**Kick-off memo: pitcher hand pump**

Cabins, allotments and farm kitchens with a shallow well or cistern need water when there is no power. We want a pitcher hand pump for them: counter-mounted, worked by a lever, pouring from a spout. Plan on 4,000 a year.

**What it must do**
- Deliver at least 12 litres a minute at 30 strokes a minute, from water up to 7 m below the spout.
- Need no more than 100 N at the grip, measured along the grip's path.
- Stand a 100 N push held at either end of the lever's travel without anything shifting.
- Empty itself and its pipe before a frosty night, without tools. Normal pumping must not set this off.
- Live outdoors, with sandy water.

**What it must fit**
- A 1-1/4 NPT male drop pipe, coming up through the counter.
- A foot area 260 mm wide and 220 mm deep, front at the counter's edge. Water must fall at least 80 mm beyond that edge.
- A shelf 650 mm above the counter, at any lever position.
- Kitchens of either hand: the installer chooses whether the lever is at the back, left or right, and can change it later.
- Cup seals as the trade stocks them, for 2-1/2, 3 or 3-1/2 inch bores. Owners replace all seals with ordinary spanners, leaving the pipe connected.

**Limits**
- At most 16 kg, so one person can carry and mount it.
- Factory cost of 60 euros or less.

We have an iron foundry with a general machine shop, presswork, welding, heat treatment and a paint line. Outside suppliers cover non-ferrous castings, plastics, rubber, hides, bar, tube, plating and fasteners.

---

**What the water and the hand ask for**

1. **Bore and stroke.** Twelve litres at 30 strokes is 0.40 litre a stroke. A 2-1/2 inch bore needs 126 mm of stroke for that, and a taller barrel. A 3-1/2 inch bore needs only 64 mm, but every casting round it grows, against a 16 kg limit. I take 3 inches, 76.2 mm: its 4,560 mm² needs 88 mm. I give it 104 mm, because the end of the stroke will be used for draining.

2. **Load.** At 7 m the water pulls on the plunger with 1000 × 9.81 × 7 × 0.00456 = 313 N. The grip's middle is about 390 mm from the pivot and the rod 76 mm, so the hand needs 313 × 76 / 390 = 61 N before friction. I keep a margin up to 7.6 m of lift, which is 340 N on the plunger and 66 N at the hand.

3. **Foot.** With the lever level, 100 N acts about 458 mm from the pump's axis. That tips the pump over its 117 mm foot radius with 34 N m, more than its own weight can hold. The foot therefore has four 8 mm screw holes. It is D-shaped, 234 × 191 mm, with its flat side at the counter's edge.

**An open pump, split at the lower valve**

4. **Open top.** A closed head could push water uphill, but needs a rod gland, which costs money and wears in sand. Nobody asks for pressure. The water rises into an open chamber and runs down a trough, whose lip stands 100 mm beyond the foot.

5. **Base, body and cap.** One casting for stand and barrel would save a joint, but put the lower valve at the bottom of a long bore. I split it at the valve. Two bolts release the body, and the base stays on the pipe.

6. **Grey iron.** Bronze would resist rust, but its metal price does not suit a 60 euro pump. Welded steel needs much cutting and fitting for the trough and stand. Painted grey iron, EN-GJL-200, is cast in green sand with 2 degrees of draft and 2 mm of stock on main machined faces. The base's 5 mm skin and three windows save mass.

**A lower valve that also drains**

7. **One leather, two jobs.** A 92 mm leather disc, 4 mm thick, is cut so that its middle becomes a flap on a 40 mm hinge. Its outer ring is the gasket. A separate valve and gasket would add a piece. The flap shuts over a 32 mm port. A gutter 4 mm deep round the seat gives sand somewhere to settle, and a land breaks it under the hinge.

8. **Draining by lever.** A drain cock would empty the barrel but leave the column under the flap. Instead, an iron weight on the flap has a heel reaching back over the hinge. When the lever is raised fully, the plunger presses this heel and rocks the flap open. The weight also lifts the plunger's valve, so air enters and the pipe empties. By estimate this takes the last 3.4 to 6.3 mm of travel, depending on where the cap is turned.

**The joint that tries to bend the deck**

9. **Bolts and gussets.** The base bolts are 68 mm from the axis, outside the leather. At 8 N m each pulls about 8 / (0.2 × 0.0095) = 4.2 kN. The seam stays open by 2 mm, so they can follow the leather as it sets, but they also bend the deck. Gussets 16 mm thick tie the lugs to the shoulder of the pipe socket. I estimate about 80 MPa in their fillets, to be tested.

**A lever that can face three ways**

10. **Revolving cap.** A bolted cap would fix a few positions and need more holes. A skirt of 150.5 mm bore turns on the body's 150 mm rim, held by one set screw. The screw bites on a 14 degree undercut, which draws the cap down. The rim is 22 to 25 mm thick behind it.

11. **Lever geometry.** The 76 mm arm swings about 43 degrees above and below level: 76 × (sin 43° + sin 43.3°) = 104 mm. The pivot is 68 mm from the bore's axis, so the rod's eye strays about 13 mm to one side and 8 mm to the other. The cap's slot and the soft cup allow this, without a guide or link.

12. **Stops.** The handle lands on a horn above the set screw at the bottom, and its nose on two pads in the cap's dish at the top. The stops keep the hand's push from bending the rod.

**The plunger**

13. **Cup and valve.** A leather cup is clamped between an iron holder and a cage. Water above spreads its lip against the bore. A poppet 43 mm across lies on the holder's 35 mm port and lifts 9 mm. The port's narrowest section, less bridge and guide, is about 510 mm², equal to a 25 mm bore. Two flats 17 mm apart on the cage's boss take a spanner. A slot 8 mm wide and 7 mm deep across the holder's lower rim takes a second one's shank; the weight's heel, 14 mm wide, can't drop into it.

14. **Rod.** It is 9.5 mm S355 bar with a flattened eye. The eye's net section is (18.7 − 9.7) × 3.8 = 34 mm², so 313 N gives 9 MPa. Screwing the rod up to 2 mm in or out of the cage sets the drain.

**Making**

- Base: cast on one core; seat, recess and pipe thread turned; holes drilled in a jig.
- Body: cast on its side with one core, parted through the spout; rim, bore and gasket face finished on the mill, because the spout swings too wide for our lathe.
- Cap: cast with the dish cored; skirt bored; fork and screw holes drilled and tapped in a jig.
- Handle: cast flat, nose slot cored; bolt holes drilled in one jig.
- Cage, holder and poppet: cast and turned; the holder's slot is cast, the cage's flats are milled. Flap weight: cast and milled.
- Rod: cut, flattened, pierced, threaded and black zinc plated.
- Leathers: the flap is die-cut; the cup is soaked, formed and trimmed.
- Bought: 3/8-16 square-head bolts, set screw and nuts, and a stainless 1/4-20 flange screw with a locking patch.

Castings are painted with threads and working faces masked.

**Assembly**

1. Screw the weight to the soaked flap, a peg each side of the hinge. Lay it in the base.
2. Set the body on it and tighten both bolts evenly to 8 N m.
3. Put cup and poppet on the holder, screw on the cage, then fit and lock the rod.
4. Lower the plunger into the bore and the cap over the rod. Tighten the set screw to 10 N m.
5. Fit the handle. Its two bolts screw into the far cheeks, where nuts lock them without pinching the forks.
6. Connect the pipe, screw the foot to the counter, prime and pump.

**Check against the brief**

- Delivery: met by displacement. Stopping 6.3 mm short of full travel gives 13.4 litres a minute; leakage is to be tested.
- Lift and hand force: 61 N along the grip's path before friction, against 100 N. Whether that is met isn't shown: friction may take (100 − 61) × 390 / 76 = 200 N at the rod, and is to be tested. Pushing straight down at the bottom needs about 120 N; the hand must draw the grip inward there.
- 100 N at the stops: to be tested. Friction opposite the set screw is estimated at 600 N, against 220 N needed.
- Draining without tools: to be tested, as the castings' scatter shifts the trip. The lever must be held up while the pipe empties, and a little water stays in the sand gutter and round the plunger's cup. Whether it can freeze there without harm stays open until tried in frost; if not, it must get a way out.
- Normal pumping must not drain it: missed for full strokes. The user must stop about 6.3 mm of plunger travel short of the upper stop. The cap must get a catch that halts the lever short of the trip, bears the 100 N push and swings aside by hand for draining. Its place, clear of nose, rod and forks, has to be worked out, and so has what keeps it from shaking aside. If it catches the nose at the rod, the push comes to 100 × 390 / 76 = 513 N.
- Sand and weather: to be tested.
- Pipe: 1-1/4 NPT provided; to be tested with a plug gauge on the first piece.
- Foot: met, 234 × 191 mm. Outfall: met, 100 mm.
- Shelf: met, about 590 mm with the lever raised.
- Lever at back, left or right: met, as the rim's undercut runs all round and the set screw can be tightened on it at any angle.
- Seals: to be tested. The 3 inch cup and the flap can be changed with the pipe left connected. Without flats and slot, taking the cage off its holder would need a vice as well as spanners. The cage's flats are 10.5 mm long, against 9.8 mm on a 17 mm nut, so a spanner grips them as well. The second one's shank, up to 7 mm thick, lies on edge in the holder's slot. A hand's 200 N on a 200 mm spanner gives 40 N m. That presses the shank on the rim with about 40 / 0.06 = 670 N at each end, and bends the cage's legs with 40 to 80 MPa by estimate. Rust may ask for more, so the torque these bear is to be tested. Whether a stock cup's hole suits the 47.6 mm land is to be checked.
- Mass: not shown. Without the catch I estimate 15.9 kg, too near the 16 kg limit. The thick rim and gussets are heavy, and I keep them. Instead, the barrel's wall is 5 mm, like the base's skin. A 9.4 mm wall would add π × 90.6 × 4.4 × 123 mm³ of iron or about 1.11 kg, and bring the pump to 17.0 kg. The catch may weigh 0.1 kg, which uses up the rest, so more iron has to come off before release, first from the foot or the handle. Castings can come out heavier than drawn, so the first pump is to be weighed. The base bolts also bend the thin barrel where it meets its flange, which is to be tested together with the deck.
- Cost: not costed. Castings, machining, paint and bought parts have to be priced at 4,000 a year, against 60 euros, before release.

Weak spots remain. A long spanner can break the deck, or the cap round its set screw. The same 40 N m on the base bolts would give 80 × 40 / 8 = 400 MPa in the deck's fillets, twice the strength of EN-GJL-200. The ears must get stops that leave the leather room to set, but meet the lugs and take the pull before the deck breaks, and what the cap bears round its screw has to be worked out. Retightening the base bolts lowers the body, so the rod may need half a turn or a turn further into the cage. Only tightness on the leather holds the cage to its holder. Leather sets, so a lock that spanners can undo has still to be designed.

The model that follows still has no catch, no such stops on its ears and no lock on its cage. Please don't release it for patterns until it has all three and the iron has come off.

design.py (build123d, millimetres) builds the pieces and their assembly, and ends with product, the parts list, where each made piece names the folder of its shop programs. Its other words: bodies: what moves as one, the first standing still; joints: a tree, each at 0 in the pose drawn; after: joints that move first; holds_by: the pair that keeps a setting, or hand, or load; stops: copies that meet at the end of a range; loops: pins that close a linkage; followers: pushed along until they touch; order: each copy with the way it comes from, and how far; show: about six seconds of the product at work; stands: false if it is held, hung or bolted down; mounted: what a wall, door or bench holds; comes_out: pulls right out; along: threaded on before the wire is fixed; limbs: a latch, tab or flap that bends as part of its piece; yearly: how many are made in a year; spec: the ratings, loads, sizes and flows of such a product.

FILE: design.py
"""Cast iron pitcher pump: 3 inch bore, open spout, revolving cap."""
from functools import cache
from math import asin, cos, degrees, pi, radians, sin, sqrt, tan

from build123d import *


IN = 25.4
DRAFT, STOCK = 2, 2  # of the sand castings: degrees, and mm on a machined face
SLOPE = tan(radians(DRAFT))

# Fasteners: 3/8-16 UNC square-head bolts, set screw and nuts, to ASME B18
BOLT, BOLT_PITCH, BOLT_THREAD_L = 3 / 8 * IN, IN / 16, IN
HEAD_AF, HEAD_H = 9 / 16 * IN, IN / 4
BOLT_L, PIVOT_BOLT_L, SET_SCREW_L, SET_HEAD_H = 1.75 * IN, 2.5 * IN, IN, 9 / 32 * IN
TIP_CHAMFER, PIN_HOLE, BOLT_HOLE = 0.8, 9.7, 10.5
# Pivot and rod bolt screw into the far cheek, where their nuts lock them still; lug and eye turn on the plain shanks
PIVOT_PLAIN, NOSE_PLAIN = (length - BOLT_THREAD_L + BOLT_PITCH for length in (PIVOT_BOLT_L, BOLT_L))
NUT_AF, NUT_H, JAM_H = 9 / 16 * IN, 29 / 64 * IN, 7 / 32 * IN
SCREW, SCREW_PITCH, SCREW_L, SCREW_HOLE = IN / 4, IN / 20, IN / 2, 6.5  # 1/4-20 UNC
SCREW_AF, SCREW_HEAD_H, SCREW_FLANGE_D, SCREW_FLANGE_T = 3 / 8 * IN, 7, 14, 1.5  # flange head to IFI 111

# Base
BASE_H, BASE_WALL, DECK_T, SHOULDER_R, CORNER_R = 138, 5, 10, 11, 35
FOOT_R, FOOT_EDGE, FOOT_T, FOOT_BLEND = 117, 4, 7, 10
CONE_R0, CONE_R1, FRONT_Y0, FRONT_Y1 = 90, 64, 74, 60
FOOT_HOLE, FOOT_HOLES = 8, [(side * x, y) for side in (1, -1) for x, y in ((89, -59), (68, 79))]
SILL, LINTEL, WINDOW_R, WINDOW_HALF = 9, 118, 22, 35.5
LEG_AT, LEG_HALF, RIB_T, RIB_R0, RIB_R1, RIB_Z = 48, 8, 6, 66, 52, 16  # the far leg and window mirror the near ones
BOLT_X, EAR_R, LUG_H = 68, 11, 22
WEB_T, WEB_H, WEB_X0, WEB_X1, WEB_EDGE = 16, 20, 30, 61, 3  # gussets under the deck take the pull of the base bolts
SOCKET_R, SOCKET_Z0, MOUTH_R, MOUTH_Z = 35, 72, 30, 55
NECK_R, SOCKET_Z1, PORT = 22, 95, 32
NPT_PITCH, NPT_TAPER, NPT_L = IN / 11.5, 1 / 16, 19  # 1-1/4 NPT taper thread to ASME B1.20.1
NPT_E1, NPT_H = 40.218, 0.8 * NPT_PITCH  # pitch diameter at the mouth, and full depth; drawn plain on its pitch cone
NPT_D = NPT_E1 + NPT_H
NPT_CORE_D, NPT_ROOM_D, NPT_ROOM_L = 33, 58, 14  # cored hole, and the room behind the thread
RECESS_D, RECESS, RECESS_CHAMFER = 93, 5, 0.5  # centres the flap leather and the body's spigot
FLAP_SEAT_R, GUTTER_R, GUTTER = 21, 37, 4  # sand settles in the gutter round the flap's seat; a land under the hinge breaks it
FLAP_Z = BASE_H - RECESS

# Leathers and flap weight
LEATHER, SQUEEZE = 4, 0.8  # drawn at full thickness, into what squeezes them
GASKET_D, FLAP_R, RING_R, HINGE_W, HINGE_Y = RECESS_D - 1, 23, 38, 40, 16
FLAP_SWING = 31  # here the heel lands on the hinge, which lies on the base
CUP_H, CUP_HEEL, CUP_HOLE, CUP_FLARE = 17, 7, 48, SQUEEZE
WEIGHT_R, WEIGHT_T, WEIGHT_EDGE = 19, 10, 4
HEEL_Y, HEEL_Z, HEEL_R, HEEL_W, HEEL_L, HEEL_RISE = 27, 10.5, 3, 14, 14, 31
PEG_R, PEG_W, PEG_GAP, PEG_BAR_H = 3.5, 5, HINGE_W + 2, 5  # two pegs straddle the hinge and keep the heel over it
PEG_Y = HINGE_Y - PEG_R  # before the line of the bend, so they rise with the flap

# Body
BORE = 3 * IN  # for a stock 3 inch cup leather
BARREL_R, FLANGE_R, FLANGE_H = 43.1, 57, 18
SEAM = 2  # open at the ears too: the bolts, at 8 N m, clamp the leather and can follow it as it sets
BODY_Z = BASE_H + SEAM
SPIGOT_R, SPIGOT_H = RECESS_D / 2 - 0.25, SEAM + RECESS - LEATHER + SQUEEZE  # stands on the leather's ring
EAR_SEAT_X, EAR_SEAT_R = 87, 31.5  # milled seats under the bolt heads
CHAMBER_Z, CHAMBER_R0, CHAMBER_R1, LEDGE_R, LEDGE_Z, LEDGE_T = 150, 66, 75, 82, 224, 5
CHAMBER_WALL, FLOOR_Z, FUNNEL_R, FUNNEL_Z = 5, 156, 52, 143  # the funnel leads the plunger into the bore
RIM_R, RIM_IN_R, RIM_Z = 75, 48, 245  # thick, to bear the set screw's 10 N m and a heavy hand on the spanner
RIM_CHAMFER = 10  # clears the cap's dish
DOVETAIL, DOVETAIL_Z, RIM_LAND = 14, LEDGE_Z + 5, 1.5  # on this undercut the set screw draws the cap down
RIM_ROOT_R = RIM_R - (RIM_Z - RIM_LAND - DOVETAIL_Z) * tan(radians(DOVETAIL))
SPOUT_HALF, SPOUT_FLARE, SPOUT_WALL, SPOUT_EDGE, SPOUT_BLEND = 29, 5, 6, 4, 12
SPOUT_SIDE = [(-73, 232), (-93, 204, 38), (-166, 197, 32), (-169, 151, 12), (-176, 140, 6),
              (-166, 131.5, 6), (-151, 147, 30), (-60, CHAMBER_Z - 1, 200)]  # y, z, radius
SPOUT_FLOOR = [(-185, 136), (-153, 153, 50), (-30, FLOOR_Z + 0.5)]

# Cap
CAP_TURN = -9
CAP_Z = BODY_Z + LEDGE_Z + 1
CAP_H, SKIRT_R, BEAD_R, BEAD_Z = 32, 83, 88, 23
SKIRT_IN_R, SKIRT_H, SKIRT_CHAMFER, LAND_R = RIM_R + 0.25, BODY_Z + RIM_Z - CAP_Z, 2.5, 65
DISH_R, DISH_FLAT_R, DISH_Z, DISH_T = 62, 28, 16, 5
SLOT_L, SLOT_W, SLOT_X, COLLAR = 42, 14, 2, 6
STOP_X, STOP_L, STOP_W, STOP_Z = 12, 16, 32, 30  # pads beside the slot, on which the nose lands
PIVOT_X, PIVOT_Z = 68, 460
FORK_R, FORK_HALF, FORK_GAP, FORK_SLOPE, CROTCH_Z = 15, 23.5, 21, 0.02, 55
FORK_TOP = PIVOT_Z - CAP_Z + FORK_R + 2.5
PAD_X, PAD_HALF, SET_SCREW_Z = 96, 11, 9.5
HORN_X, HORN_HALF, HORN_UP, HORN_DOWN = 112.7, 7, 6, 2  # the handle's down stop, which keeps it off the set screw

# Handle, about its pivot
ARM, ARM_RISE, SWING = 76, 43, 86.3
EYE_X, EYE_Z = -ARM * cos(radians(ARM_RISE)), ARM * sin(radians(ARM_RISE))
NOSE_R, NOSE_HALF, NOSE_L, NOSE_RISE = 13, 14, 20, 21
NOSE_GAP, NOSE_GAP_L = 7, 16
LUG_R, LUG_HALF = 14, 9.5
LUG_SIDE = [(-LUG_R, -LUG_R, 13.5), (LUG_R, -LUG_R, 13.5), (LUG_R, 18, 9), (39, 3, 25), (50, -24), (56, -18), (42, 25), (10, 58),
            (-24, 62), (-24, 54), (5, 49, 18), (4, 20, 14), (-LUG_R, 7, 12)]  # x, z, radius
SHANK = [  # inner edge, outer edge, half width, height of the rib
    ((-47, 47), (-55, 63), 9, 4), ((-26, 51), (-31, 76), 10.5, 5), ((-7, 50), (-3, 76.5), 10.5, 8),
    ((9, 41), (25, 66), 10.5, 9), ((23, 28), (49, 47), 10.5, 9), ((35, 8), (67, 23), 10.5, 10),
    ((44, -17), (77, -8), 10.5, 10), ((47, -43), (80, -42), 10.5, 10), ((44.5, -75), (78, -78), 10.5, 10),
    ((43, -108), (75, -109), 10, 10), ((43, -141), (74.5, -139), 10, 10), ((47, -172), (77, -165), 10, 9),
    ((58, -200), (85, -188), 9.5, 9), ((75, -228), (99, -215), 9.5, 8), ((94, -258), (116, -245), 9, 7),
    ((105, -276), (126, -266), 9, 6)]
SWELL = [SHANK[-1], ((109.5, -284), (131, -276), 11, 4), ((113, -292), (135, -286), 16, 0), ((116.5, -300), (137, -295), 17, 0),
         ((120.5, -309), (139, -304), 14.5, 0), ((124, -317), (141, -313), 13, 0)]
GRIP = [SWELL[-1], ((130.5, -338), (146, -335), 12.5, 0), ((134.5, -359), (150, -357), 13, 0), ((137, -380), (152, -379), 13.5, 0),
        ((138, -401), (152, -401), 13.5, 0)]
TIP = [GRIP[-1], ((138.5, -406), (151.5, -406), 12.5, 0), ((140, -410), (150, -410), 9.5, 0), ((143, -412.5), (147, -412.5), 4.5, 0)]

# Plunger, up from the holder's lower rim
HOLDER_R, HOLDER_RIM_R, HOLDER_H, HOLDER_CHAMFER, SEAT_Z = 35.5, 25, 14, 1.5, 35
HOLDER_AF = 66  # two flats for the vice
KEY_W, KEY_H = 8, 7  # slot for a spanner's shank, narrower than the flap weight's heel
PLUNGER_THREAD, PLUNGER_PITCH, RELIEF_D, RELIEF_L = 1.875 * IN, IN / 12, 44.5, 4  # 1-7/8-12 UN
RELIEF_Z = HOLDER_H + LEATHER  # below it a plain land centres the cup
COUNTERBORE_D, COUNTERBORE_H = 48.5, 3  # the cage passes over that land, and bears on the leather only
VALVE_PORT, GUIDE_D, GUIDE_R, GUIDE_H, BRIDGE_W = 35, 10, 9, 12, 6
POPPET_R, POPPET_T, STEM_D, STEM_L, POPPET_LIFT = 21.5, 8, GUIDE_D - 1, 32, 9  # the stem has room for rust
CAGE_Z = HOLDER_H + LEATHER - SQUEEZE
CAGE_R, RING_H, ARCH_R, ARCH_T, ARCH_W = 31, 16, 24.5, 9, 14
BOSS_R, BOSS_H, BOSS_GRIP = 10, 24, 14
BOSS_AF = 17  # two flats for a spanner
ARCH_Z = SEAT_Z + POPPET_T + POPPET_LIFT - CAGE_Z

# Rod, down from its eye
ROD_D = BOLT
ROD_L, EYE_END, FLAT_L, ROD_THREAD_L, ROD_IN = 205, 11, 23, 30, 18.5  # screwed 2 mm in or out to set the drain
BOSS_TOP = CAGE_Z + ARCH_Z + BOSS_H
PLUNGER_L = ROD_L - ROD_IN + BOSS_TOP
LIP_Z = HOLDER_H + CUP_H - 5
ROD_LEAN = degrees(asin((PIVOT_X + EYE_X) / (PLUNGER_L - LIP_Z)))


def outline(*corners):
    """A face through corners (u, v) or (u, v, radius)."""
    face = Face(Wire.make_polygon([c[:2] for c in corners]))
    for u, v, radius in (c for c in corners if len(c) > 2):
        face = face.fillet_2d(radius, [face.vertices().sort_by_distance((u, v, 0))[0]])
    return face if face.normal_at().Z > 0 else -face


def turned(*corners):
    """A solid of revolution about Z through corners (r, z) or (r, z, radius)."""
    with BuildPart(mode=Mode.PRIVATE) as part:
        with BuildSketch(Plane.XZ):
            add(outline(*corners))
        revolve(axis=Axis.Z)
    return part.part


def prism(plane, half, *corners, draft=0):
    """Corners on a plane, extruded to both sides of it."""
    with BuildPart(mode=Mode.PRIVATE) as part:
        with BuildSketch(plane):
            add(outline(*corners))
        extrude(amount=half, both=True, taper=draft)
    return part.part


def round_sides(plate, radius):
    return plate.fillet(radius, [e for k in (0, -1) for e in plate.faces().sort_by(Axis.Y)[k].edges()])


def cone_r(z):
    return CONE_R0 + (CONE_R1 - CONE_R0) * z / BASE_H


def front(wall=0):
    return Plane((0, wall - FRONT_Y0, 0), z_dir=(0, BASE_H, FRONT_Y1 - FRONT_Y0))


def stand(z0, z1, wall, shoulder):
    """A cone with a flat front and round corners, a wall inside the base's skin."""
    with BuildPart(mode=Mode.PRIVATE) as cone:
        add(turned((0, z0), (cone_r(z0) - wall, z0), (cone_r(z1) - wall, z1), (0, z1)).rotate(Axis.Z, 90))
        split(bisect_by=front(wall))
        fillet(cone.faces().sort_by(Axis.Y)[0].edges().filter_by(GeomType.LINE, reverse=True), CORNER_R - wall)
        fillet(cone.faces().sort_by(Axis.Z)[-1].edges(), shoulder)
    return cone.part


def lugs(height=LUG_H):
    """The two bolt lugs, which widen downward by the draft."""
    grow = height * SLOPE
    r, root = EAR_R + grow, BOLT_X - 22 - grow
    with BuildPart(mode=Mode.PRIVATE) as lug:
        with BuildSketch(Plane.XY.offset(BASE_H - height)):
            SlotCenterPoint(((root + r + BOLT_X) / 2, 0), (BOLT_X, 0), 2 * r)
        extrude(amount=height + STOCK, taper=DRAFT)
        fillet(lug.faces().sort_by(Axis.Z)[0].edges(), 4)
    return [lug.part, Rot(0, 0, 180) * lug.part]


@cache
def base_outside(lug_h=LUG_H):
    """The stand as cast, still solid, with its foot and lugs."""
    with BuildPart(mode=Mode.PRIVATE) as base:
        add(stand(0, BASE_H + STOCK, 0, SHOULDER_R))
        add(turned((0, -STOCK), (FOOT_R, -STOCK), (FOOT_R - 0.5, FOOT_T, FOOT_EDGE), (0, FOOT_T)))
        fillet(base.faces().filter_by(Plane.XY).sort_by(Axis.Z)[1].inner_wires()[0].edges(), FOOT_BLEND)
        split(bisect_by=front())
        add(lugs(lug_h))
    return base.part


def window(centre, half):
    """One window of the stand, along its own radius."""
    w0, w1 = (cone_r(z) * sin(radians(half)) for z in (SILL, LINTEL))
    corners = (-w0, SILL), (w0, SILL), (w1, LINTEL), (-w1, LINTEL)
    return Rot(0, 0, centre) * prism(Plane.YZ.offset(80), 45, *[(*c, WINDOW_R) for c in corners])


def pipe_boss():
    """The wall under the gutter, the neck that hangs from it, and the stepped socket for the pipe."""
    under, end = FLAP_Z - GUTTER - BASE_WALL, MOUTH_Z - STOCK
    return turned((0, end), (MOUTH_R, end), (MOUTH_R + 1, SOCKET_Z0 - 1, 2.5), (SOCKET_R, SOCKET_Z0, 1.5), (SOCKET_R, SOCKET_Z1, 4),
                  (NECK_R, SOCKET_Z1 + 8, 4), (NECK_R, under, 4), (GUTTER_R + 1, under, 4), (GUTTER_R + 9, FLAP_Z - 2), (0, FLAP_Z - 2))


def web():
    """The gussets that tie both lugs to the shoulder of the pipe socket."""
    side = [(WEB_X0, SOCKET_Z1), (WEB_X1, BASE_H - WEB_H), (WEB_X1, BASE_H)]
    plate = prism(Plane.XZ, WEB_T / 2, *side, *[(-x, z) for x, z in side[::-1]])
    return plate.fillet(WEB_EDGE, plate.edges().group_by(Axis.Z)[1])


@cache
def base_hollow():
    """The room under the deck and the three windows, less the ribs, the lugs and the pipe boss."""
    side = LEG_AT - LEG_HALF - WINDOW_HALF
    rib = prism(Plane.XZ, RIB_T / 2, (CONE_R0 - 2, -1), (RIB_R0, RIB_Z, 25), (RIB_R1, BASE_H), (CONE_R1 - 2, BASE_H))
    ribs = [web()] + [Rot(0, 0, at) * rib for at in (LEG_AT, 180 - LEG_AT)]
    windows = [window(side, WINDOW_HALF), window(180 - side, WINDOW_HALF), window(90, 90 - LEG_AT - LEG_HALF)]
    inside = stand(-STOCK - 1, BASE_H - DECK_T - 1, BASE_WALL + 3, 5)
    with BuildPart(mode=Mode.PRIVATE) as room:
        add(stand(-STOCK, BASE_H - DECK_T, BASE_WALL, 5))
        add(pipe_boss().rotate(Axis.Z, 90), mode=Mode.SUBTRACT)
        add(ribs + lugs(), mode=Mode.SUBTRACT)
        fillet(room.edges(Select.NEW), 2.5)
        add([w - inside - lugs() for w in windows])
    return room.part


def waterway():
    """The cored passage from the pipe's socket to the flap's seat."""
    z0, z1 = MOUTH_Z + NPT_L, MOUTH_Z + NPT_L + NPT_ROOM_L
    return turned((0, MOUTH_Z - STOCK), (NPT_CORE_D / 2, MOUTH_Z - STOCK), (NPT_CORE_D / 2, z0), (NPT_ROOM_D / 2, z0, 4), (NPT_ROOM_D / 2, z1, 6),
                  (PORT / 2, z1 + 9), (PORT / 2, BASE_H + STOCK), (0, BASE_H + STOCK))


def horseshoe(inner, outer, corner):
    """A ring, broken where the flap's hinge lies."""
    with BuildSketch(mode=Mode.PRIVATE) as ring:
        Circle(outer)
        Circle(inner, mode=Mode.SUBTRACT)
        Rectangle(HINGE_W, 2 * outer, align=(Align.CENTER, Align.MIN), mode=Mode.SUBTRACT)
        fillet(ring.vertices().filter_by_position(Axis.Y, 1, outer), corner)
    return ring.sketch


def gutter():
    with BuildPart(mode=Mode.PRIVATE) as groove:
        with BuildSketch(Plane.XY.offset(FLAP_Z - GUTTER)):
            add(horseshoe(FLAP_SEAT_R, GUTTER_R, 4))
        extrude(amount=GUTTER + RECESS + STOCK, taper=-DRAFT)
        fillet(groove.faces().sort_by(Axis.Z)[0].edges(), 3)
    return groove.part


def make_base():
    r = RECESS_D / 2
    with BuildPart() as base:
        add(base_outside())
        add([base_hollow(), waterway(), gutter()], mode=Mode.SUBTRACT)
        split(bisect_by=Plane.XY)
        split(bisect_by=Plane.XY.offset(BASE_H), keep=Keep.BOTTOM)
        with Locations((0, 0, MOUTH_Z)):
            Cylinder(SOCKET_R, STOCK, align=(Align.CENTER, Align.CENTER, Align.MAX), mode=Mode.SUBTRACT)
            Cone(NPT_E1 / 2, (NPT_E1 - NPT_TAPER * NPT_L) / 2, NPT_L, align=(Align.CENTER, Align.CENTER, Align.MIN), mode=Mode.SUBTRACT)
            Cone(NPT_D / 2, NPT_D / 2 - NPT_H, NPT_H, align=(Align.CENTER, Align.CENTER, Align.MIN), mode=Mode.SUBTRACT)
        add(turned((0, FLAP_Z), (r, FLAP_Z), (r, BASE_H - RECESS_CHAMFER), (r + RECESS_CHAMFER, BASE_H), (0, BASE_H)), mode=Mode.SUBTRACT)
        with Locations((0, 0, BASE_H)), GridLocations(2 * BOLT_X, 0, 2, 1):
            Hole(BOLT / 2, depth=LUG_H + 6)
        with Locations(*FOOT_HOLES):
            Hole(FOOT_HOLE / 2, depth=2 * FOOT_T)
    return base.part


def chamber_r(z):
    return CHAMBER_R0 + (CHAMBER_R1 - CHAMBER_R0) * (z - CHAMBER_Z) / (LEDGE_Z - CHAMBER_Z)


def spout_bar(half):
    """The spout's section, wider at the top, run out toward the front."""
    z0, z1 = CHAMBER_Z - 25, LEDGE_Z + 15
    w0, w1 = (half + (z - CHAMBER_Z) * tan(radians(SPOUT_FLARE)) for z in (z0, z1))
    return prism(Plane.XZ.offset(100), 100, (-w0, z0), (w0, z0), (w1, z1), (-w1, z1))


def chamber_and_spout():
    z0, z1 = CHAMBER_Z - 25, LEDGE_Z + 15
    with BuildPart(mode=Mode.PRIVATE) as head:
        add(turned((0, z0), (chamber_r(z0), z0), (chamber_r(z1), z1), (0, z1)).rotate(Axis.Z, 90))
        add(spout_bar(SPOUT_HALF))
        fillet(head.edges().sort_by_distance((SPOUT_HALF + 3, -63, (z0 + z1) / 2))[0], SPOUT_BLEND)
        with BuildSketch(Plane.YZ):
            add(outline(*SPOUT_SIDE, (100, CHAMBER_Z - 1), (100, SPOUT_SIDE[0][1])))
        extrude(amount=90, taper=DRAFT, mode=Mode.INTERSECT)
        split(bisect_by=Plane.XY.offset(LEDGE_Z - 1), keep=Keep.BOTTOM)
        cheek = head.faces().sort_by_distance((SPOUT_HALF + 3, -120, CHAMBER_Z + 25))[0]
        fillet(cheek.edges().sort_by(Axis.Y)[0], SPOUT_EDGE)
        mirror(about=Plane.YZ)
    return head.part


@cache
def body_outside():
    """Flange, barrel, chamber and spout as cast, still solid, up to the ledge."""
    lean = (FLANGE_R - EAR_R) / BOLT_X
    x, y = FLANGE_R / lean, FLANGE_R / sqrt(1 - lean**2)
    with BuildPart(mode=Mode.PRIVATE) as body:
        with BuildSketch():
            add(outline((0, -y, FLANGE_R), (x, 0, EAR_R), (0, y, FLANGE_R), (-x, 0, EAR_R)))
        extrude(amount=2 * FLANGE_H)
        add(turned((0, 0), (x, 0), (x, FLANGE_H + 1), (0, FLANGE_H + 5)).rotate(Axis.Z, 90), mode=Mode.INTERSECT)
        fillet(body.faces().sort_by(Axis.Z)[-1].outer_wire().edges(), 4)
        add(turned((0, 5), (BARREL_R + 7, 5), (BARREL_R + 7, FLANGE_H + 1), (BARREL_R, FLANGE_H + 4, 6), (BARREL_R, CHAMBER_Z - 8, 8),
                   (BARREL_R + 15, CHAMBER_Z + 2), (0, CHAMBER_Z + 2)))
        add(chamber_and_spout())
        add(turned((0, LEDGE_Z - 12), (CHAMBER_R1 - 3, LEDGE_Z - 12), (CHAMBER_R1, LEDGE_Z - LEDGE_T - 1, 3),
                   (LEDGE_R, LEDGE_Z - LEDGE_T + 1, 3), (LEDGE_R, LEDGE_Z), (0, LEDGE_Z)))
    return body.part

@cache
def body_hollow():
    """Barrel, chamber and trough as cored."""
    r = BORE / 2 - STOCK
    with BuildPart(mode=Mode.PRIVATE) as room:
        add(spout_bar(SPOUT_HALF - SPOUT_WALL))
        add(prism(Plane.YZ, 40, *SPOUT_FLOOR, (-30, LEDGE_Z + 1), (-185, LEDGE_Z + 1)), mode=Mode.INTERSECT)
        for wall in (0, -1):
            edges = room.faces().sort_by(Axis.X)[wall].edges().sort_by(Axis.Z)
            fillet(edges[:3] + edges[-1:], 3)
        add(turned((0, 0), (r, 0), (r, FUNNEL_Z), (FUNNEL_R, FLOOR_Z - 0.5), (CHAMBER_R0 - CHAMBER_WALL, FLOOR_Z, 4),
                   (chamber_r(LEDGE_Z - 14) - CHAMBER_WALL, LEDGE_Z - 14, 6), (RIM_IN_R, LEDGE_Z), (RIM_IN_R, RIM_Z - RIM_CHAMFER),
                   (RIM_IN_R + RIM_CHAMFER, RIM_Z), (0, RIM_Z)))
    return room.part

def make_body():
    with BuildPart() as body:
        add(body_outside())
        add(turned((0, LEDGE_Z), (RIM_R, LEDGE_Z), (RIM_R, DOVETAIL_Z), (RIM_ROOT_R, DOVETAIL_Z), (RIM_R, RIM_Z - RIM_LAND),
                   (RIM_R, RIM_Z), (0, RIM_Z)))
        Cylinder(SPIGOT_R, SPIGOT_H, align=(Align.CENTER, Align.CENTER, Align.MAX))
        add(body_hollow(), mode=Mode.SUBTRACT)
        Hole(BORE / 2, depth=FLOOR_Z)
        with GridLocations(2 * BOLT_X, 0, 2, 1):
            Hole(BOLT_HOLE / 2, depth=2 * FLANGE_H)
        with Locations((0, 0, FLANGE_H + 3)), GridLocations(2 * EAR_SEAT_X, 0, 2, 1):
            Cylinder(EAR_SEAT_R, 6, mode=Mode.SUBTRACT)
    return body.part


def fork():
    """The upright that carries the pivot."""
    pin = PIVOT_Z - CAP_Z
    top, foot = FORK_TOP, BEAD_Z + 1
    x0, x1 = (FORK_R + (pin - z) * FORK_SLOPE for z in (foot, top))
    y0, y1 = (FORK_HALF + (pin - z) * FORK_SLOPE for z in (foot, top + 1))
    g0, g1 = (FORK_GAP / 2 - (pin - z) * FORK_SLOPE for z in (CROTCH_Z, top + 1))
    with BuildPart(mode=Mode.PRIVATE) as post:
        add(prism(Plane.XZ, 30, (-x0, foot), (x0, foot), (x1, top, FORK_R - 1), (-x1, top, FORK_R - 1)))
        add(prism(Plane.YZ, 30, (-y0, foot), (y0, foot), (y1, top + 1), (g1, top + 1), (g0, CROTCH_Z, 9),
                  (-g0, CROTCH_Z, 9), (-g1, top + 1), (-y1, top + 1)), mode=Mode.INTERSECT)
        for cheek in (0, -1):
            fillet(post.faces().sort_by(Axis.Y)[cheek].edges().sort_by(Axis.Z)[1:], 3.5)
    return Pos(PIVOT_X, 0) * post.part


def set_screw_pad():
    """A boss on the skirt, run up to the bead."""
    x, w = SKIRT_R - 5, PAD_HALF - BEAD_Z * SLOPE
    with BuildPart(mode=Mode.PRIVATE) as pad:
        add(prism(Plane.YZ, PAD_X, (-w, 0.5, 9.5), (w, 0.5, 9.5), (PAD_HALF, BEAD_Z), (PAD_HALF - 0.5, BEAD_Z + 4, 3.5),
                  (0.5 - PAD_HALF, BEAD_Z + 4, 3.5), (-PAD_HALF, BEAD_Z)))
        add(prism(Plane.XZ, 20, (x, 0), (PAD_X - 0.5, 0), (PAD_X, BEAD_Z), (PAD_X - 6, BEAD_Z + 5), (x, BEAD_Z + 5)), mode=Mode.INTERSECT)
    return pad.part


def horn():
    """It stands out over the set screw, for the handle to land on."""
    root = BEAD_R - 4
    with BuildPart(mode=Mode.PRIVATE) as stop:
        with BuildSketch(Plane.XY.offset(BEAD_Z)) as plan, Locations(((root + HORN_X) / 2, 0)):
            RectangleRounded(HORN_X - root, 2 * HORN_HALF, 3)
        extrude(plan.sketch, HORN_UP, taper=DRAFT)
        extrude(plan.sketch, -HORN_DOWN, taper=15)
        fillet(stop.faces().sort_by(Axis.Z)[-1].edges(), 2)
    return stop.part


def rod_slot(height, wall=0):
    """The slot for the rod or, with a wall round it, the collar under the dish."""
    with BuildPart(mode=Mode.PRIVATE) as slot:
        with BuildSketch(Plane.XY.offset(DISH_Z - DISH_T - COLLAR)), Locations((SLOT_X, 0)):
            SlotOverall(SLOT_L + 2 * wall, SLOT_W + 2 * wall)
        extrude(amount=height, taper=-DRAFT)
    return slot.part


@cache
def cap_casting():
    r, z = SKIRT_IN_R - STOCK, SKIRT_H - STOCK
    with BuildPart(mode=Mode.PRIVATE) as cap:
        add(turned((0, DISH_Z), (DISH_FLAT_R, DISH_Z, 20), (DISH_R, CAP_H, 12), (BEAD_R - 0.5, CAP_H, 7), (BEAD_R, BEAD_Z),
                   (BEAD_R - 0.5, BEAD_Z - 4, 5), (SKIRT_R + 1, BEAD_Z - 10, 8), (SKIRT_R, 0, 1.5), (r + 0.8, 0), (r, z, 2),
                   (LAND_R, z), (LAND_R - 2, BEAD_Z - 0.3, 3), (DISH_R - 8, BEAD_Z - 0.3, 6),
                   (DISH_FLAT_R + 1, DISH_Z - DISH_T, 25), (0, DISH_Z - DISH_T)).rotate(Axis.Z, 180))
        add(fork())
        fillet(cap.edges(Select.NEW), 4)
        add([set_screw_pad(), horn()])
        fillet(cap.edges().sort_by_distance((PAD_X, 0, BEAD_Z - HORN_DOWN))[0], 2)
        with BuildSketch(Plane.XY.offset(DISH_Z - 1)), Locations((STOP_X, 0)):
            RectangleRounded(STOP_L, STOP_W, 3)
        extrude(amount=STOP_Z - DISH_Z + 1, taper=DRAFT)
        fillet(cap.edges(Select.NEW), 3)
        add(rod_slot(COLLAR + 3, COLLAR))
        fillet(cap.edges(Select.NEW), 3)
        add(rod_slot(CAP_H), mode=Mode.SUBTRACT)
    return cap.part


def make_cap():
    with BuildPart() as cap:
        add(cap_casting())
        add(turned((LAND_R - 6, 0), (SKIRT_IN_R + SKIRT_CHAMFER / 2, 0), (SKIRT_IN_R, SKIRT_CHAMFER), (SKIRT_IN_R, SKIRT_H),
                   (LAND_R - 6, SKIRT_H)), mode=Mode.SUBTRACT)
        with Locations(Plane((PIVOT_X, -FORK_HALF, PIVOT_Z - CAP_Z), z_dir=(0, -1, 0))):
            Hole(PIN_HOLE / 2, depth=PIVOT_PLAIN)
            Hole(BOLT / 2, depth=PIVOT_BOLT_L)
        with Locations(Plane((PAD_X, 0, SET_SCREW_Z), z_dir=(1, 0, 0))):
            Hole(BOLT / 2, depth=PAD_X - RIM_ROOT_R)
    return cap.part


def shank_section(inner, outer, w, rib):
    """Flat sides under a rounded rib; without a rib, an oval."""
    start, end = Vector(inner[0], 0, inner[1]), Vector(outer[0], 0, outer[1])
    s = 1 - rib / (end - start).length
    if rib:
        poles = [(0, 0), (0.01, 1), (0.04, 1), (s / 2, 1), (s - 0.04, 1), (s, 1), (s + 0.03, 0.7), (s + 0.06, 0.4), (0.99, 0.5), (1, 0)]
    else:
        poles = [(0, 0), (0.01, 0.55), (0.22, 1), (0.5, 1), (0.63, 1), (0.76, 0.9), (0.85, 0.71), (0.94, 0.52), (0.99, 0.27), (1, 0)]
    halves = [[start + (end - start) * t + Vector(0, side * w * y, 0) for t, y in poles[::side]] for side in (1, -1)]
    return Face(Wire([Edge.make_bezier(*half[k:k + 4]) for half in halves for k in (0, 3, 6)]))


NOSE_AT = Pos(EYE_X, 0, EYE_Z) * Rot(0, -NOSE_RISE, 0)


def nose():
    """The wide end that takes the rod, running out into the shank."""
    with BuildPart(mode=Mode.PRIVATE) as end:
        add(prism(Plane.XZ, NOSE_HALF, (-NOSE_R, -NOSE_R, NOSE_R - 0.5), (NOSE_L + 1, -NOSE_R), (NOSE_L + 1, NOSE_R),
                  (-NOSE_R, NOSE_R, NOSE_R - 0.5), draft=DRAFT))
        for cheek in (0, -1):
            fillet(end.faces().sort_by(Axis.Y)[cheek].edges().sort_by(Axis.X)[:-1], 3.5)
        split(bisect_by=Plane.YZ.offset(NOSE_L), keep=Keep.BOTTOM)
        root = end.faces().sort_by(Axis.X)[-1]
        loft([root, Pos(24, 0, -5) * root.scale(0.6)], ruled=True)
    return NOSE_AT * end.part


@cache
def handle_outside():
    with BuildPart(mode=Mode.PRIVATE) as handle:
        for rows in (SHANK, SWELL, GRIP, TIP):
            loft([shank_section(*row) for row in rows])
        add(round_sides(prism(Plane.XZ, LUG_HALF, *LUG_SIDE, draft=DRAFT), 2))
        add(nose())
    return handle.part


def nose_gap():
    """The cored slot for the rod's eye."""
    r = 2 * NOSE_R
    gap = prism(Plane.XZ, NOSE_GAP / 2, (-r, -r, 5), (NOSE_GAP_L, -r, 5), (NOSE_GAP_L, r, 5), (-r, r, 5), draft=DRAFT)
    return NOSE_AT * round_sides(gap, 2)


def make_handle():
    with BuildPart() as handle:
        add(handle_outside())
        add(nose_gap(), mode=Mode.SUBTRACT)
        with Locations(Plane.XZ):
            Hole(PIN_HOLE / 2, depth=2 * LUG_HALF)
        with Locations(Plane((EYE_X, -NOSE_HALF, EYE_Z), z_dir=(0, -1, 0))):
            Hole(PIN_HOLE / 2, depth=NOSE_PLAIN)
            Hole(BOLT / 2, depth=BOLT_L)
    return handle.part


def make_rod():
    thick, wide, neck = 0.4 * ROD_D, 1.96 * ROD_D, EYE_END - FLAT_L
    with BuildPart() as rod:
        with BuildSketch(Plane.XY.offset(neck)) as flat:
            Rectangle(wide, thick)
        with BuildSketch(Plane.XY.offset(neck - 1.2 * ROD_D)) as shank:
            Circle(ROD_D / 2)
        loft()
        extrude(flat.sketch, FLAT_L)
        extrude(shank.sketch, -ROD_L - neck + 1.2 * ROD_D)
        with Locations(Plane.XZ):
            Hole(PIN_HOLE / 2, depth=ROD_D)
    return rod.part


def arch():
    """The cage's bail."""
    r, top = CAGE_R - 1, ARCH_Z + ARCH_T
    outer = prism(Plane.XZ, ARCH_W / 2, (-r, 8), (r, 8), (r, top, 11), (-r, top, 11), draft=DRAFT)
    return outer - prism(Plane.XZ, ARCH_W, (-ARCH_R, 0), (ARCH_R, 0), (ARCH_R, ARCH_Z, 4), (-ARCH_R, ARCH_Z, 4), draft=-DRAFT)


def cage_casting():
    r, top = BOSS_R + STOCK, ARCH_Z + BOSS_H + STOCK
    with BuildPart(mode=Mode.PRIVATE) as cage:
        add(turned((0, -3 * STOCK - 1), (CAGE_R, -STOCK), (CAGE_R, RING_H - 1, 2), (0, RING_H + 3)))
        add(arch())
        add(turned((0, ARCH_Z + 0.5), (r, ARCH_Z + 2, 2), (r, top - 0.5), (0, top)))
    return cage.part


def make_cage():
    collar = ARCH_Z + BOSS_H - BOSS_GRIP
    with BuildPart() as cage:
        add(cage_casting())
        split(bisect_by=Plane.XY)
        add(turned((BOSS_R, collar), (CAGE_R, collar), (CAGE_R, collar + BOSS_H), (0, collar + BOSS_H), (0, ARCH_Z + BOSS_H),
                   (BOSS_R - 0.5, ARCH_Z + BOSS_H), (BOSS_R, ARCH_Z + BOSS_H - 0.5)), mode=Mode.SUBTRACT)
        with Locations((0, 0, collar)), GridLocations(0, BOSS_AF + 2 * BOSS_R, 1, 2):
            Box(2 * BOSS_R, 2 * BOSS_R, BOSS_H, align=(Align.CENTER, Align.CENTER, Align.MIN), mode=Mode.SUBTRACT)
        Hole(PLUNGER_THREAD / 2, depth=RING_H + 4)
        Hole(COUNTERBORE_D / 2, depth=COUNTERBORE_H)
        with Locations((0, 0, ARCH_Z + BOSS_H)):
            Hole(ROD_D / 2, depth=BOSS_H + 1)
    return cage.part


def bridge():
    """The bar across the holder's port, with the boss that guides the poppet."""
    with BuildPart(mode=Mode.PRIVATE) as bar:
        with BuildSketch(Plane.XY.offset(HOLDER_H)):
            Circle(GUIDE_R)
            Rectangle(VALVE_PORT + 6, BRIDGE_W)
        extrude(amount=GUIDE_H, taper=DRAFT)
    return bar.part


def between_flats():
    """The slab between the holder's two cast flats, which lean in from the top of its flange."""
    w, inside = HOLDER_AF / 2, HOLDER_AF / 2 - SEAT_Z * SLOPE
    side = [(inside, HOLDER_H - SEAT_Z), (w, HOLDER_H), (inside, HOLDER_H + SEAT_Z)]
    return prism(Plane.YZ, 2 * HOLDER_R, *side, *[(-y, z) for y, z in side[::-1]])


def shank_slot():
    """The slot across the holder's lower rim, in which a spanner's shank lies on edge."""
    w0, w1 = KEY_W / 2, KEY_W / 2 - KEY_H * SLOPE
    return prism(Plane.YZ, 2 * HOLDER_R, (-w0, 0), (w0, 0), (w1, KEY_H, 1.5), (-w1, KEY_H, 1.5))


def make_cup_holder():
    r, z = PLUNGER_THREAD / 2, RELIEF_Z + RELIEF_L
    with BuildPart() as holder:
        add(turned((HOLDER_RIM_R, 0), (HOLDER_R - HOLDER_CHAMFER, 0), (HOLDER_R, HOLDER_CHAMFER), (HOLDER_R, HOLDER_H), (r, HOLDER_H),
                   (r, RELIEF_Z), (RELIEF_D / 2, RELIEF_Z), (RELIEF_D / 2, z), (r, z), (r, SEAT_Z - 1.5), (r - 1.5, SEAT_Z),
                   (VALVE_PORT / 2, SEAT_Z), (VALVE_PORT / 2 - 1, HOLDER_H)))
        add(between_flats(), mode=Mode.INTERSECT)
        add(bridge())
        add(shank_slot(), mode=Mode.SUBTRACT)
        Hole(GUIDE_D / 2, depth=SEAT_Z)
    return holder.part


def make_poppet():
    r = STEM_D / 2
    with BuildPart() as poppet:
        add(turned((0, -STEM_L), (r - 1, -STEM_L), (r, 1 - STEM_L), (r, 0, 1), (POPPET_R, 0),
                   (POPPET_R - POPPET_T * SLOPE, POPPET_T, 1.5), (0, POPPET_T)))
    return poppet.part


def make_cup_leather():
    r0, r1 = BORE / 2 - CUP_FLARE, BORE / 2 + CUP_FLARE
    with BuildPart() as cup:
        add(turned((CUP_HOLE / 2, 0), (r0, 0, CUP_HEEL), (r1, CUP_H), (r1 - LEATHER, CUP_H),
                   (r0 - LEATHER + (r1 - r0) * LEATHER / CUP_H, LEATHER, CUP_HEEL - LEATHER), (CUP_HOLE / 2, LEATHER)))
    return cup.part


def flap_cut():
    """The horseshoe that frees the flap from its ring."""
    return horseshoe(FLAP_R, RING_R, 3)


def make_flap_leather():
    with BuildPart() as flap:
        with BuildSketch():
            Circle(GASKET_D / 2)
            Circle(SCREW_HOLE / 2, mode=Mode.SUBTRACT)
            add(flap_cut(), mode=Mode.SUBTRACT)
        extrude(amount=LEATHER)
    return flap.part


def weight_back():
    """All that lies before the weight's straight back."""
    r, y = 2 * WEIGHT_R, HINGE_Y - 2 * WEIGHT_R * SLOPE
    return prism(Plane.XY, r, (-r, -r), (r, -r), (r, y), (0, HINGE_Y), (-r, y))


def weight_outside():
    """A domed disc with a straight back to rock on, the heel that reaches over the hinge, and the bar that ends in the pegs."""
    with BuildPart(mode=Mode.PRIVATE) as weight:
        add(turned((0, 0), (WEIGHT_R, 0), (WEIGHT_R, WEIGHT_EDGE, 2), (6, WEIGHT_T - 0.3, 10), (0, WEIGHT_T)))
        add(weight_back(), mode=Mode.INTERSECT)
        with BuildSketch(Plane.YZ), Locations(Pos(HEEL_Y, HEEL_Z) * Rot(0, 0, HEEL_RISE) * Pos(-HEEL_L / 2, 0)):
            SlotCenterToCenter(HEEL_L, 2 * HEEL_R)
        extrude(amount=HEEL_W / 2, both=True, taper=DRAFT)
        with BuildSketch(Plane.YZ):
            SlotCenterPoint((PEG_Y, (PEG_BAR_H - PEG_R) / 2), (PEG_Y, 0), 2 * PEG_R)
        extrude(amount=PEG_GAP / 2 + PEG_W, both=True, taper=DRAFT)
    return weight.part


def make_flap_weight():
    with BuildPart() as weight:
        add(weight_outside())
        Box(PEG_GAP, 2 * WEIGHT_R, PEG_R, align=(Align.CENTER, Align.CENTER, Align.MAX), mode=Mode.SUBTRACT)
        Hole(SCREW / 2, depth=WEIGHT_T + 1)
    return weight.part


def crown(sides, across, height):
    """A square or hexagon with its corners chamfered, standing on z = 0."""
    r = across / 2 / cos(pi / sides) + 0.1
    with BuildPart(mode=Mode.PRIVATE) as block:
        with BuildSketch():
            RegularPolygon(across / 2, sides, major_radius=False, rotation=180 / sides)
        extrude(amount=height)
        add(turned((0, 0), (r, 0), (r, height - (r - across / 2) / 2), (across / 2 - 0.3, height), (0, height)), mode=Mode.INTERSECT)
    return block.part


def make_bolt(length=BOLT_L, d=BOLT, head=(4, HEAD_AF, HEAD_H)):
    with BuildPart() as bolt:
        add(crown(*head))
        add(turned((0, 0), (0, -length), (d / 2 - TIP_CHAMFER, -length), (d / 2, TIP_CHAMFER - length), (d / 2, 0)))
    return bolt.part


def make_nut(height=NUT_H):
    with BuildPart() as nut:
        add(crown(6, NUT_AF, height))
        Hole(BOLT / 2, depth=height)
    return nut.part


def make_weight_screw():
    """Its flange is in one with the head, so the squeezed leather seals the thread."""
    with BuildPart() as screw:
        add(make_bolt(SCREW_L, SCREW, (6, SCREW_AF, SCREW_HEAD_H)))
        Cylinder(SCREW_FLANGE_D / 2, SCREW_FLANGE_T, align=(Align.CENTER, Align.CENTER, Align.MIN))
    return screw.part


ON_CAP = Rot(0, 0, CAP_TURN)
PIVOT = ON_CAP * Pos(PIVOT_X, 0, PIVOT_Z)
EYE = PIVOT * Pos(EYE_X, 0, EYE_Z)
ROD = EYE * Rot(0, ROD_LEAN, 0)
PLUNGER = ROD * Pos(0, 0, -PLUNGER_L)
BITE_Z = CAP_Z + SET_SCREW_Z + BOLT / 2 - TIP_CHAMFER  # where the set screw's point meets the dovetail
BITE_R = RIM_ROOT_R + (BITE_Z - BODY_Z - DOVETAIL_Z) * tan(radians(DOVETAIL))
SET_SCREW = ON_CAP * Pos(BITE_R + SET_SCREW_L, 0, CAP_Z + SET_SCREW_Z) * Rot(0, 90, 0)
CHEEK = FORK_HALF + 0.65 * HEAD_AF * FORK_SLOPE  # where head and nut meet the drafted fork

if __name__ == "__main__":
    bolt, nut = make_bolt(), make_nut()
    assembly = Compound(children=[
        Location() * make_base(),  # Base-1
        Pos(0, 0, FLAP_Z) * make_flap_leather(),  # Flap leather-1
        Pos(0, 0, FLAP_Z + LEATHER) * make_flap_weight(),  # Flap weight-1
        Pos(0, 0, FLAP_Z + SQUEEZE) * Rot(180, 0, 0) * make_weight_screw(),  # Weight screw-1
        Pos(0, 0, BODY_Z) * make_body(),  # Body-1
        *[Pos(side * BOLT_X, 0, BODY_Z + FLANGE_H) * Rot(0, 0, -20) * bolt for side in (1, -1)],  # Base bolt
        ON_CAP * Pos(0, 0, CAP_Z) * make_cap(),  # Cap-1
        SET_SCREW * make_bolt(SET_SCREW_L, BOLT, (4, BOLT, SET_HEAD_H)),  # Set screw-1
        PIVOT * make_handle(),  # Handle-1
        PIVOT * Pos(0, -CHEEK, 0) * Rot(90, 0, -25) * make_bolt(PIVOT_BOLT_L),  # Pivot bolt-1
        PIVOT * Pos(0, CHEEK, 0) * Rot(-90, 0, 15) * nut,  # Lock nut-1
        EYE * Pos(0, -NOSE_HALF, 0) * Rot(90, 0, -35) * bolt,  # Rod bolt-1
        EYE * Pos(0, NOSE_HALF, 0) * Rot(-90, 0, -15) * nut,  # Lock nut-2
        ROD * make_rod(),  # Rod-1
        PLUNGER * Pos(0, 0, BOSS_TOP) * make_nut(JAM_H),  # Jam nut-1
        PLUNGER * Pos(0, 0, CAGE_Z) * make_cage(),  # Cage-1
        PLUNGER * Pos(0, 0, SEAT_Z) * make_poppet(),  # Poppet-1
        PLUNGER * Pos(0, 0, HOLDER_H) * make_cup_leather(),  # Cup leather-1
        PLUNGER * make_cup_holder(),  # Cup holder-1
    ])


def thread(male, d, pitch, start, end):
    return {"male": male, "d": d, "pitch": pitch, "from": start, "to": end}

def unc_bolt(name, length, threaded=BOLT_THREAD_L):
    return {"bought": name, "material": "steel", "finish": "#4a5654 paint",
            "threads": [thread(True, BOLT, BOLT_PITCH, [0, 0, threaded - length], [0, 0, -length])]}


def unc_nut(name, height, finish):
    return {"bought": name, "material": "steel", "finish": finish, "threads": [thread(False, BOLT, BOLT_PITCH, [0, 0, 0], [0, 0, height])]}


def iron(folder, finish, *threads):
    return {"folder": folder, "material": "cast iron", "finish": finish, "threads": list(threads)}  # grey iron EN-GJL-200


PAINT, BLACK = "#2c4a52 paint", "black paint"
UP, DOWN = [0, 0, 1], [0, 0, -1]
BACK, FRONT = list(PIVOT.y_axis.direction), list(-PIVOT.y_axis.direction)
OUTWARD, ALONG_ROD = list(PIVOT.x_axis.direction), list(ROD.z_axis.direction)
LIP = list((PLUNGER * Pos(0, 0, LIP_Z)).position)

product = {
    "name": "Cast iron pitcher pump",
    "yearly": 4000,

    "pieces": {
        "Base": iron("base", PAINT, thread(False, NPT_D, NPT_PITCH, [0, 0, MOUTH_Z], [0, 0, MOUTH_Z + NPT_L]),
                     *[thread(False, BOLT, BOLT_PITCH, [x, 0, BASE_H], [x, 0, BASE_H - LUG_H]) for x in (BOLT_X, -BOLT_X)]),
        "Body": iron("body", PAINT),
        "Cap": iron("cap", PAINT, thread(False, BOLT, BOLT_PITCH, [PAD_X, 0, SET_SCREW_Z], [SKIRT_IN_R, 0, SET_SCREW_Z]),
                    thread(False, BOLT, BOLT_PITCH, *[[PIVOT_X, y, PIVOT_Z - CAP_Z] for y in (PIVOT_PLAIN - FORK_HALF, FORK_HALF)])),
        "Handle": iron("handle", PAINT, thread(False, BOLT, BOLT_PITCH, *[[EYE_X, y, EYE_Z] for y in (NOSE_PLAIN - NOSE_HALF, NOSE_HALF)])),
        "Cage": iron("cage", BLACK, thread(False, PLUNGER_THREAD, PLUNGER_PITCH, [0, 0, COUNTERBORE_H], [0, 0, RING_H]),
                     thread(False, BOLT, BOLT_PITCH, [0, 0, ARCH_Z], [0, 0, ARCH_Z + BOSS_H])),
        "Cup holder": iron("cup_holder", BLACK, thread(True, PLUNGER_THREAD, PLUNGER_PITCH, [0, 0, RELIEF_Z + RELIEF_L], [0, 0, SEAT_Z])),
        "Poppet": iron("poppet", BLACK),
        "Flap weight": iron("flap_weight", BLACK, thread(False, SCREW, SCREW_PITCH, [0, 0, 0], [0, 0, WEIGHT_T])),
        "Rod": {"folder": "rod", "material": "structural steel S355", "finish": "blackened steel",  # black zinc plate
                "threads": [thread(True, BOLT, BOLT_PITCH, [0, 0, -ROD_L], [0, 0, ROD_THREAD_L - ROD_L])]},
        "Cup leather": {"folder": "cup_leather", "material": "leather", "finish": "leather"},
        "Flap leather": {"folder": "flap_leather", "material": "leather", "finish": "leather"},
        "Base bolt": unc_bolt("fully threaded square-head bolt 3/8-16 x 1-3/4", BOLT_L, BOLT_L),  # so it can take up the whole seam
        "Rod bolt": unc_bolt("square-head bolt 3/8-16 x 1-3/4", BOLT_L),
        "Pivot bolt": unc_bolt("square-head bolt 3/8-16 x 2-1/2", PIVOT_BOLT_L),
        "Set screw": unc_bolt("square-head cup-point set screw 3/8-16 x 1", SET_SCREW_L, SET_SCREW_L),  # point drawn flat
        "Lock nut": unc_nut("nylon-insert lock nut 3/8-16", NUT_H, "#4a5654 paint"),  # tightened on the tapped cheek, so the fork is not pinched
        "Jam nut": unc_nut("hexagon jam nut 3/8-16", JAM_H, "zinc steel"),
        "Weight screw": {"bought": "stainless hexagon flange screw 1/4-20 x 1/2 with nylon locking patch", "material": "stainless steel 304",
                         "finish": "stainless steel", "threads": [thread(True, SCREW, SCREW_PITCH, [0, 0, 0], [0, 0, -SCREW_L])]},
    },
    "bodies": {
        "frame": ["Base-1", "Body-1", "Base bolt-1", "Base bolt-2", "Flap leather-1", "Flap weight-1", "Weight screw-1"],
        "cap": ["Cap-1", "Pivot bolt-1", "Lock nut-1"],
        "set screw": ["Set screw-1"],
        "handle": ["Handle-1", "Rod bolt-1", "Lock nut-2"],
        "plunger": ["Rod-1", "Jam nut-1", "Cage-1", "Cup leather-1", "Cup holder-1"],
        "poppet": ["Poppet-1"],
    },
    "joints": [
        {"name": "swivel", "type": "hinge", "on": "frame", "moves": "cap", "at": [0, 0, CAP_Z], "axis": UP,
         "after": {"lever": 60, "slacken": 360}, "holds_by": ["Set screw-1", "Body-1"]},
        {"name": "slacken", "type": "screw", "on": "cap", "moves": "set screw", "at": list(SET_SCREW.position), "axis": OUTWARD,
         "pitch": BOLT_PITCH, "range": [0, 14 * 360], "after": {"lever": 60}, "comes_out": True},
        {"name": "lever", "type": "hinge", "on": "cap", "moves": "handle", "at": list(PIVOT.position), "axis": FRONT,
         "range": [0, SWING], "holds_by": "hand"},
        {"name": "rod", "type": "hinge", "on": "handle", "moves": "plunger", "at": list(EYE.position), "axis": FRONT},
        {"name": "poppet", "type": "slide", "on": "plunger", "moves": "poppet", "at": LIP, "axis": ALONG_ROD,
         "range": [0, POPPET_LIFT], "holds_by": "load"},
    ],
    "limbs": [{"name": "flap", "of": "Flap leather-1", "box": [[-FLAP_R - 0.5, -FLAP_R - 0.5, -1], [FLAP_R + 0.5, HINGE_Y, LEATHER + 1]],
               "at": [0, HINGE_Y, FLAP_Z + LEATHER / 2], "axis": [-1, 0, 0], "range": [0, FLAP_SWING],
               "with": ["Flap weight-1", "Weight screw-1"]}],
    "loops": [{"between": ["frame", "plunger"], "type": "slot", "at": LIP, "axis": FRONT, "along": UP}],
    "followers": [{"joint": "flap", "between": ["Flap weight-1", "Cup holder-1"], "toward": -1},
                  {"joint": "poppet", "between": ["Poppet-1", "Flap weight-1"], "toward": -1}],
    "stops": [
        {"joint": "lever", "at": 0, "between": ["Handle-1", "Cap-1"]},
        {"joint": "lever", "at": SWING, "between": ["Handle-1", "Cap-1"]},
        {"joint": "slacken", "at": 0, "between": ["Set screw-1", "Body-1"]},
        {"joint": "poppet", "at": 0, "between": ["Poppet-1", "Cup holder-1"]},
        {"joint": "poppet", "at": POPPET_LIFT, "between": ["Poppet-1", "Cage-1"]},
    ],
    "order": [
        {"put": ["Base-1"]},
        {"group": "flap valve", "steps": [
            {"put": ["Flap weight-1"]},
            {"put": ["Flap leather-1"], "from": DOWN, "travel": 20},
            {"put": ["Weight screw-1"], "from": DOWN, "travel": 20}]},
        {"put": ["@flap valve"], "from": UP, "travel": 30},
        {"put": ["Body-1"], "from": UP, "travel": 40},
        {"put": ["Base bolt-1", "Base bolt-2"], "from": UP, "travel": 50},
        {"group": "plunger", "steps": [
            {"put": ["Cup holder-1"]},
            {"put": ["Cup leather-1"], "from": ALONG_ROD, "travel": 30},
            {"put": ["Poppet-1"], "from": ALONG_ROD, "travel": 45},
            {"put": ["Cage-1"], "from": ALONG_ROD, "travel": 35},
            {"group": "rod", "steps": [{"put": ["Rod-1"]}, {"put": ["Jam nut-1"], "from": [-v for v in ALONG_ROD], "travel": 30}]},
            {"put": ["@rod"], "from": ALONG_ROD, "travel": 25}]},
        {"put": ["@plunger"], "from": UP, "travel": 140},
        {"put": ["Cap-1"], "from": UP, "travel": 170},
        {"put": ["Set screw-1"], "from": OUTWARD, "travel": 35},
        {"put": ["Handle-1"], "path": [[8, -1, 40], [100 * v for v in OUTWARD]]},
        {"put": ["Pivot bolt-1", "Rod bolt-1"], "from": FRONT, "travel": 70},
        {"put": ["Lock nut-1", "Lock nut-2"], "from": BACK, "travel": 25},
    ],
    "show": 2 * [
        {"move": {"poppet": POPPET_LIFT}, "seconds": 0.1}, {"move": {"lever": 80}, "seconds": 1.3}, {"move": {"poppet": 0}, "seconds": 0.1},
        {"move": {"lever": 70, "flap": 15}, "seconds": 0.2, "steady": True}, {"move": {"lever": 0}, "seconds": 1.2, "steady": True},
        {"move": {"flap": 0}, "seconds": 0.1}],
    "spec": {
        "size": [None, None, 540],
        "mates": [["Base-1", "NPT 1-1/4"]],
        "work": [{"drive": "lever", "by": "arm", "out": "rod", "travel": 86, "newtons": 340 * ARM}],
        "loads": [{"joint": "lever", "newtons": 300}, {"on": "Cup holder-1", "newtons": 400, "way": DOWN}],
        # The 0.75 bar is suction, for 7.6 m of lift; the two valves open in turn, and each holds by itself
        "flows": [{"of": "water", "bar": 0.75, "in": [0, 0, MOUTH_Z + NPT_L], "out": [0, -CHAMBER_R0, BODY_Z + FLOOR_Z + 20],
                   "open": {"flap": FLAP_SWING, "poppet": POPPET_LIFT}, "shut": shut, "bore": 20}
                  for shut in ({"flap": 0, "poppet": POPPET_LIFT}, {"flap": FLAP_SWING, "poppet": 0})],
    },
    "stands": False,
    "mounted": ["Base-1"],
}
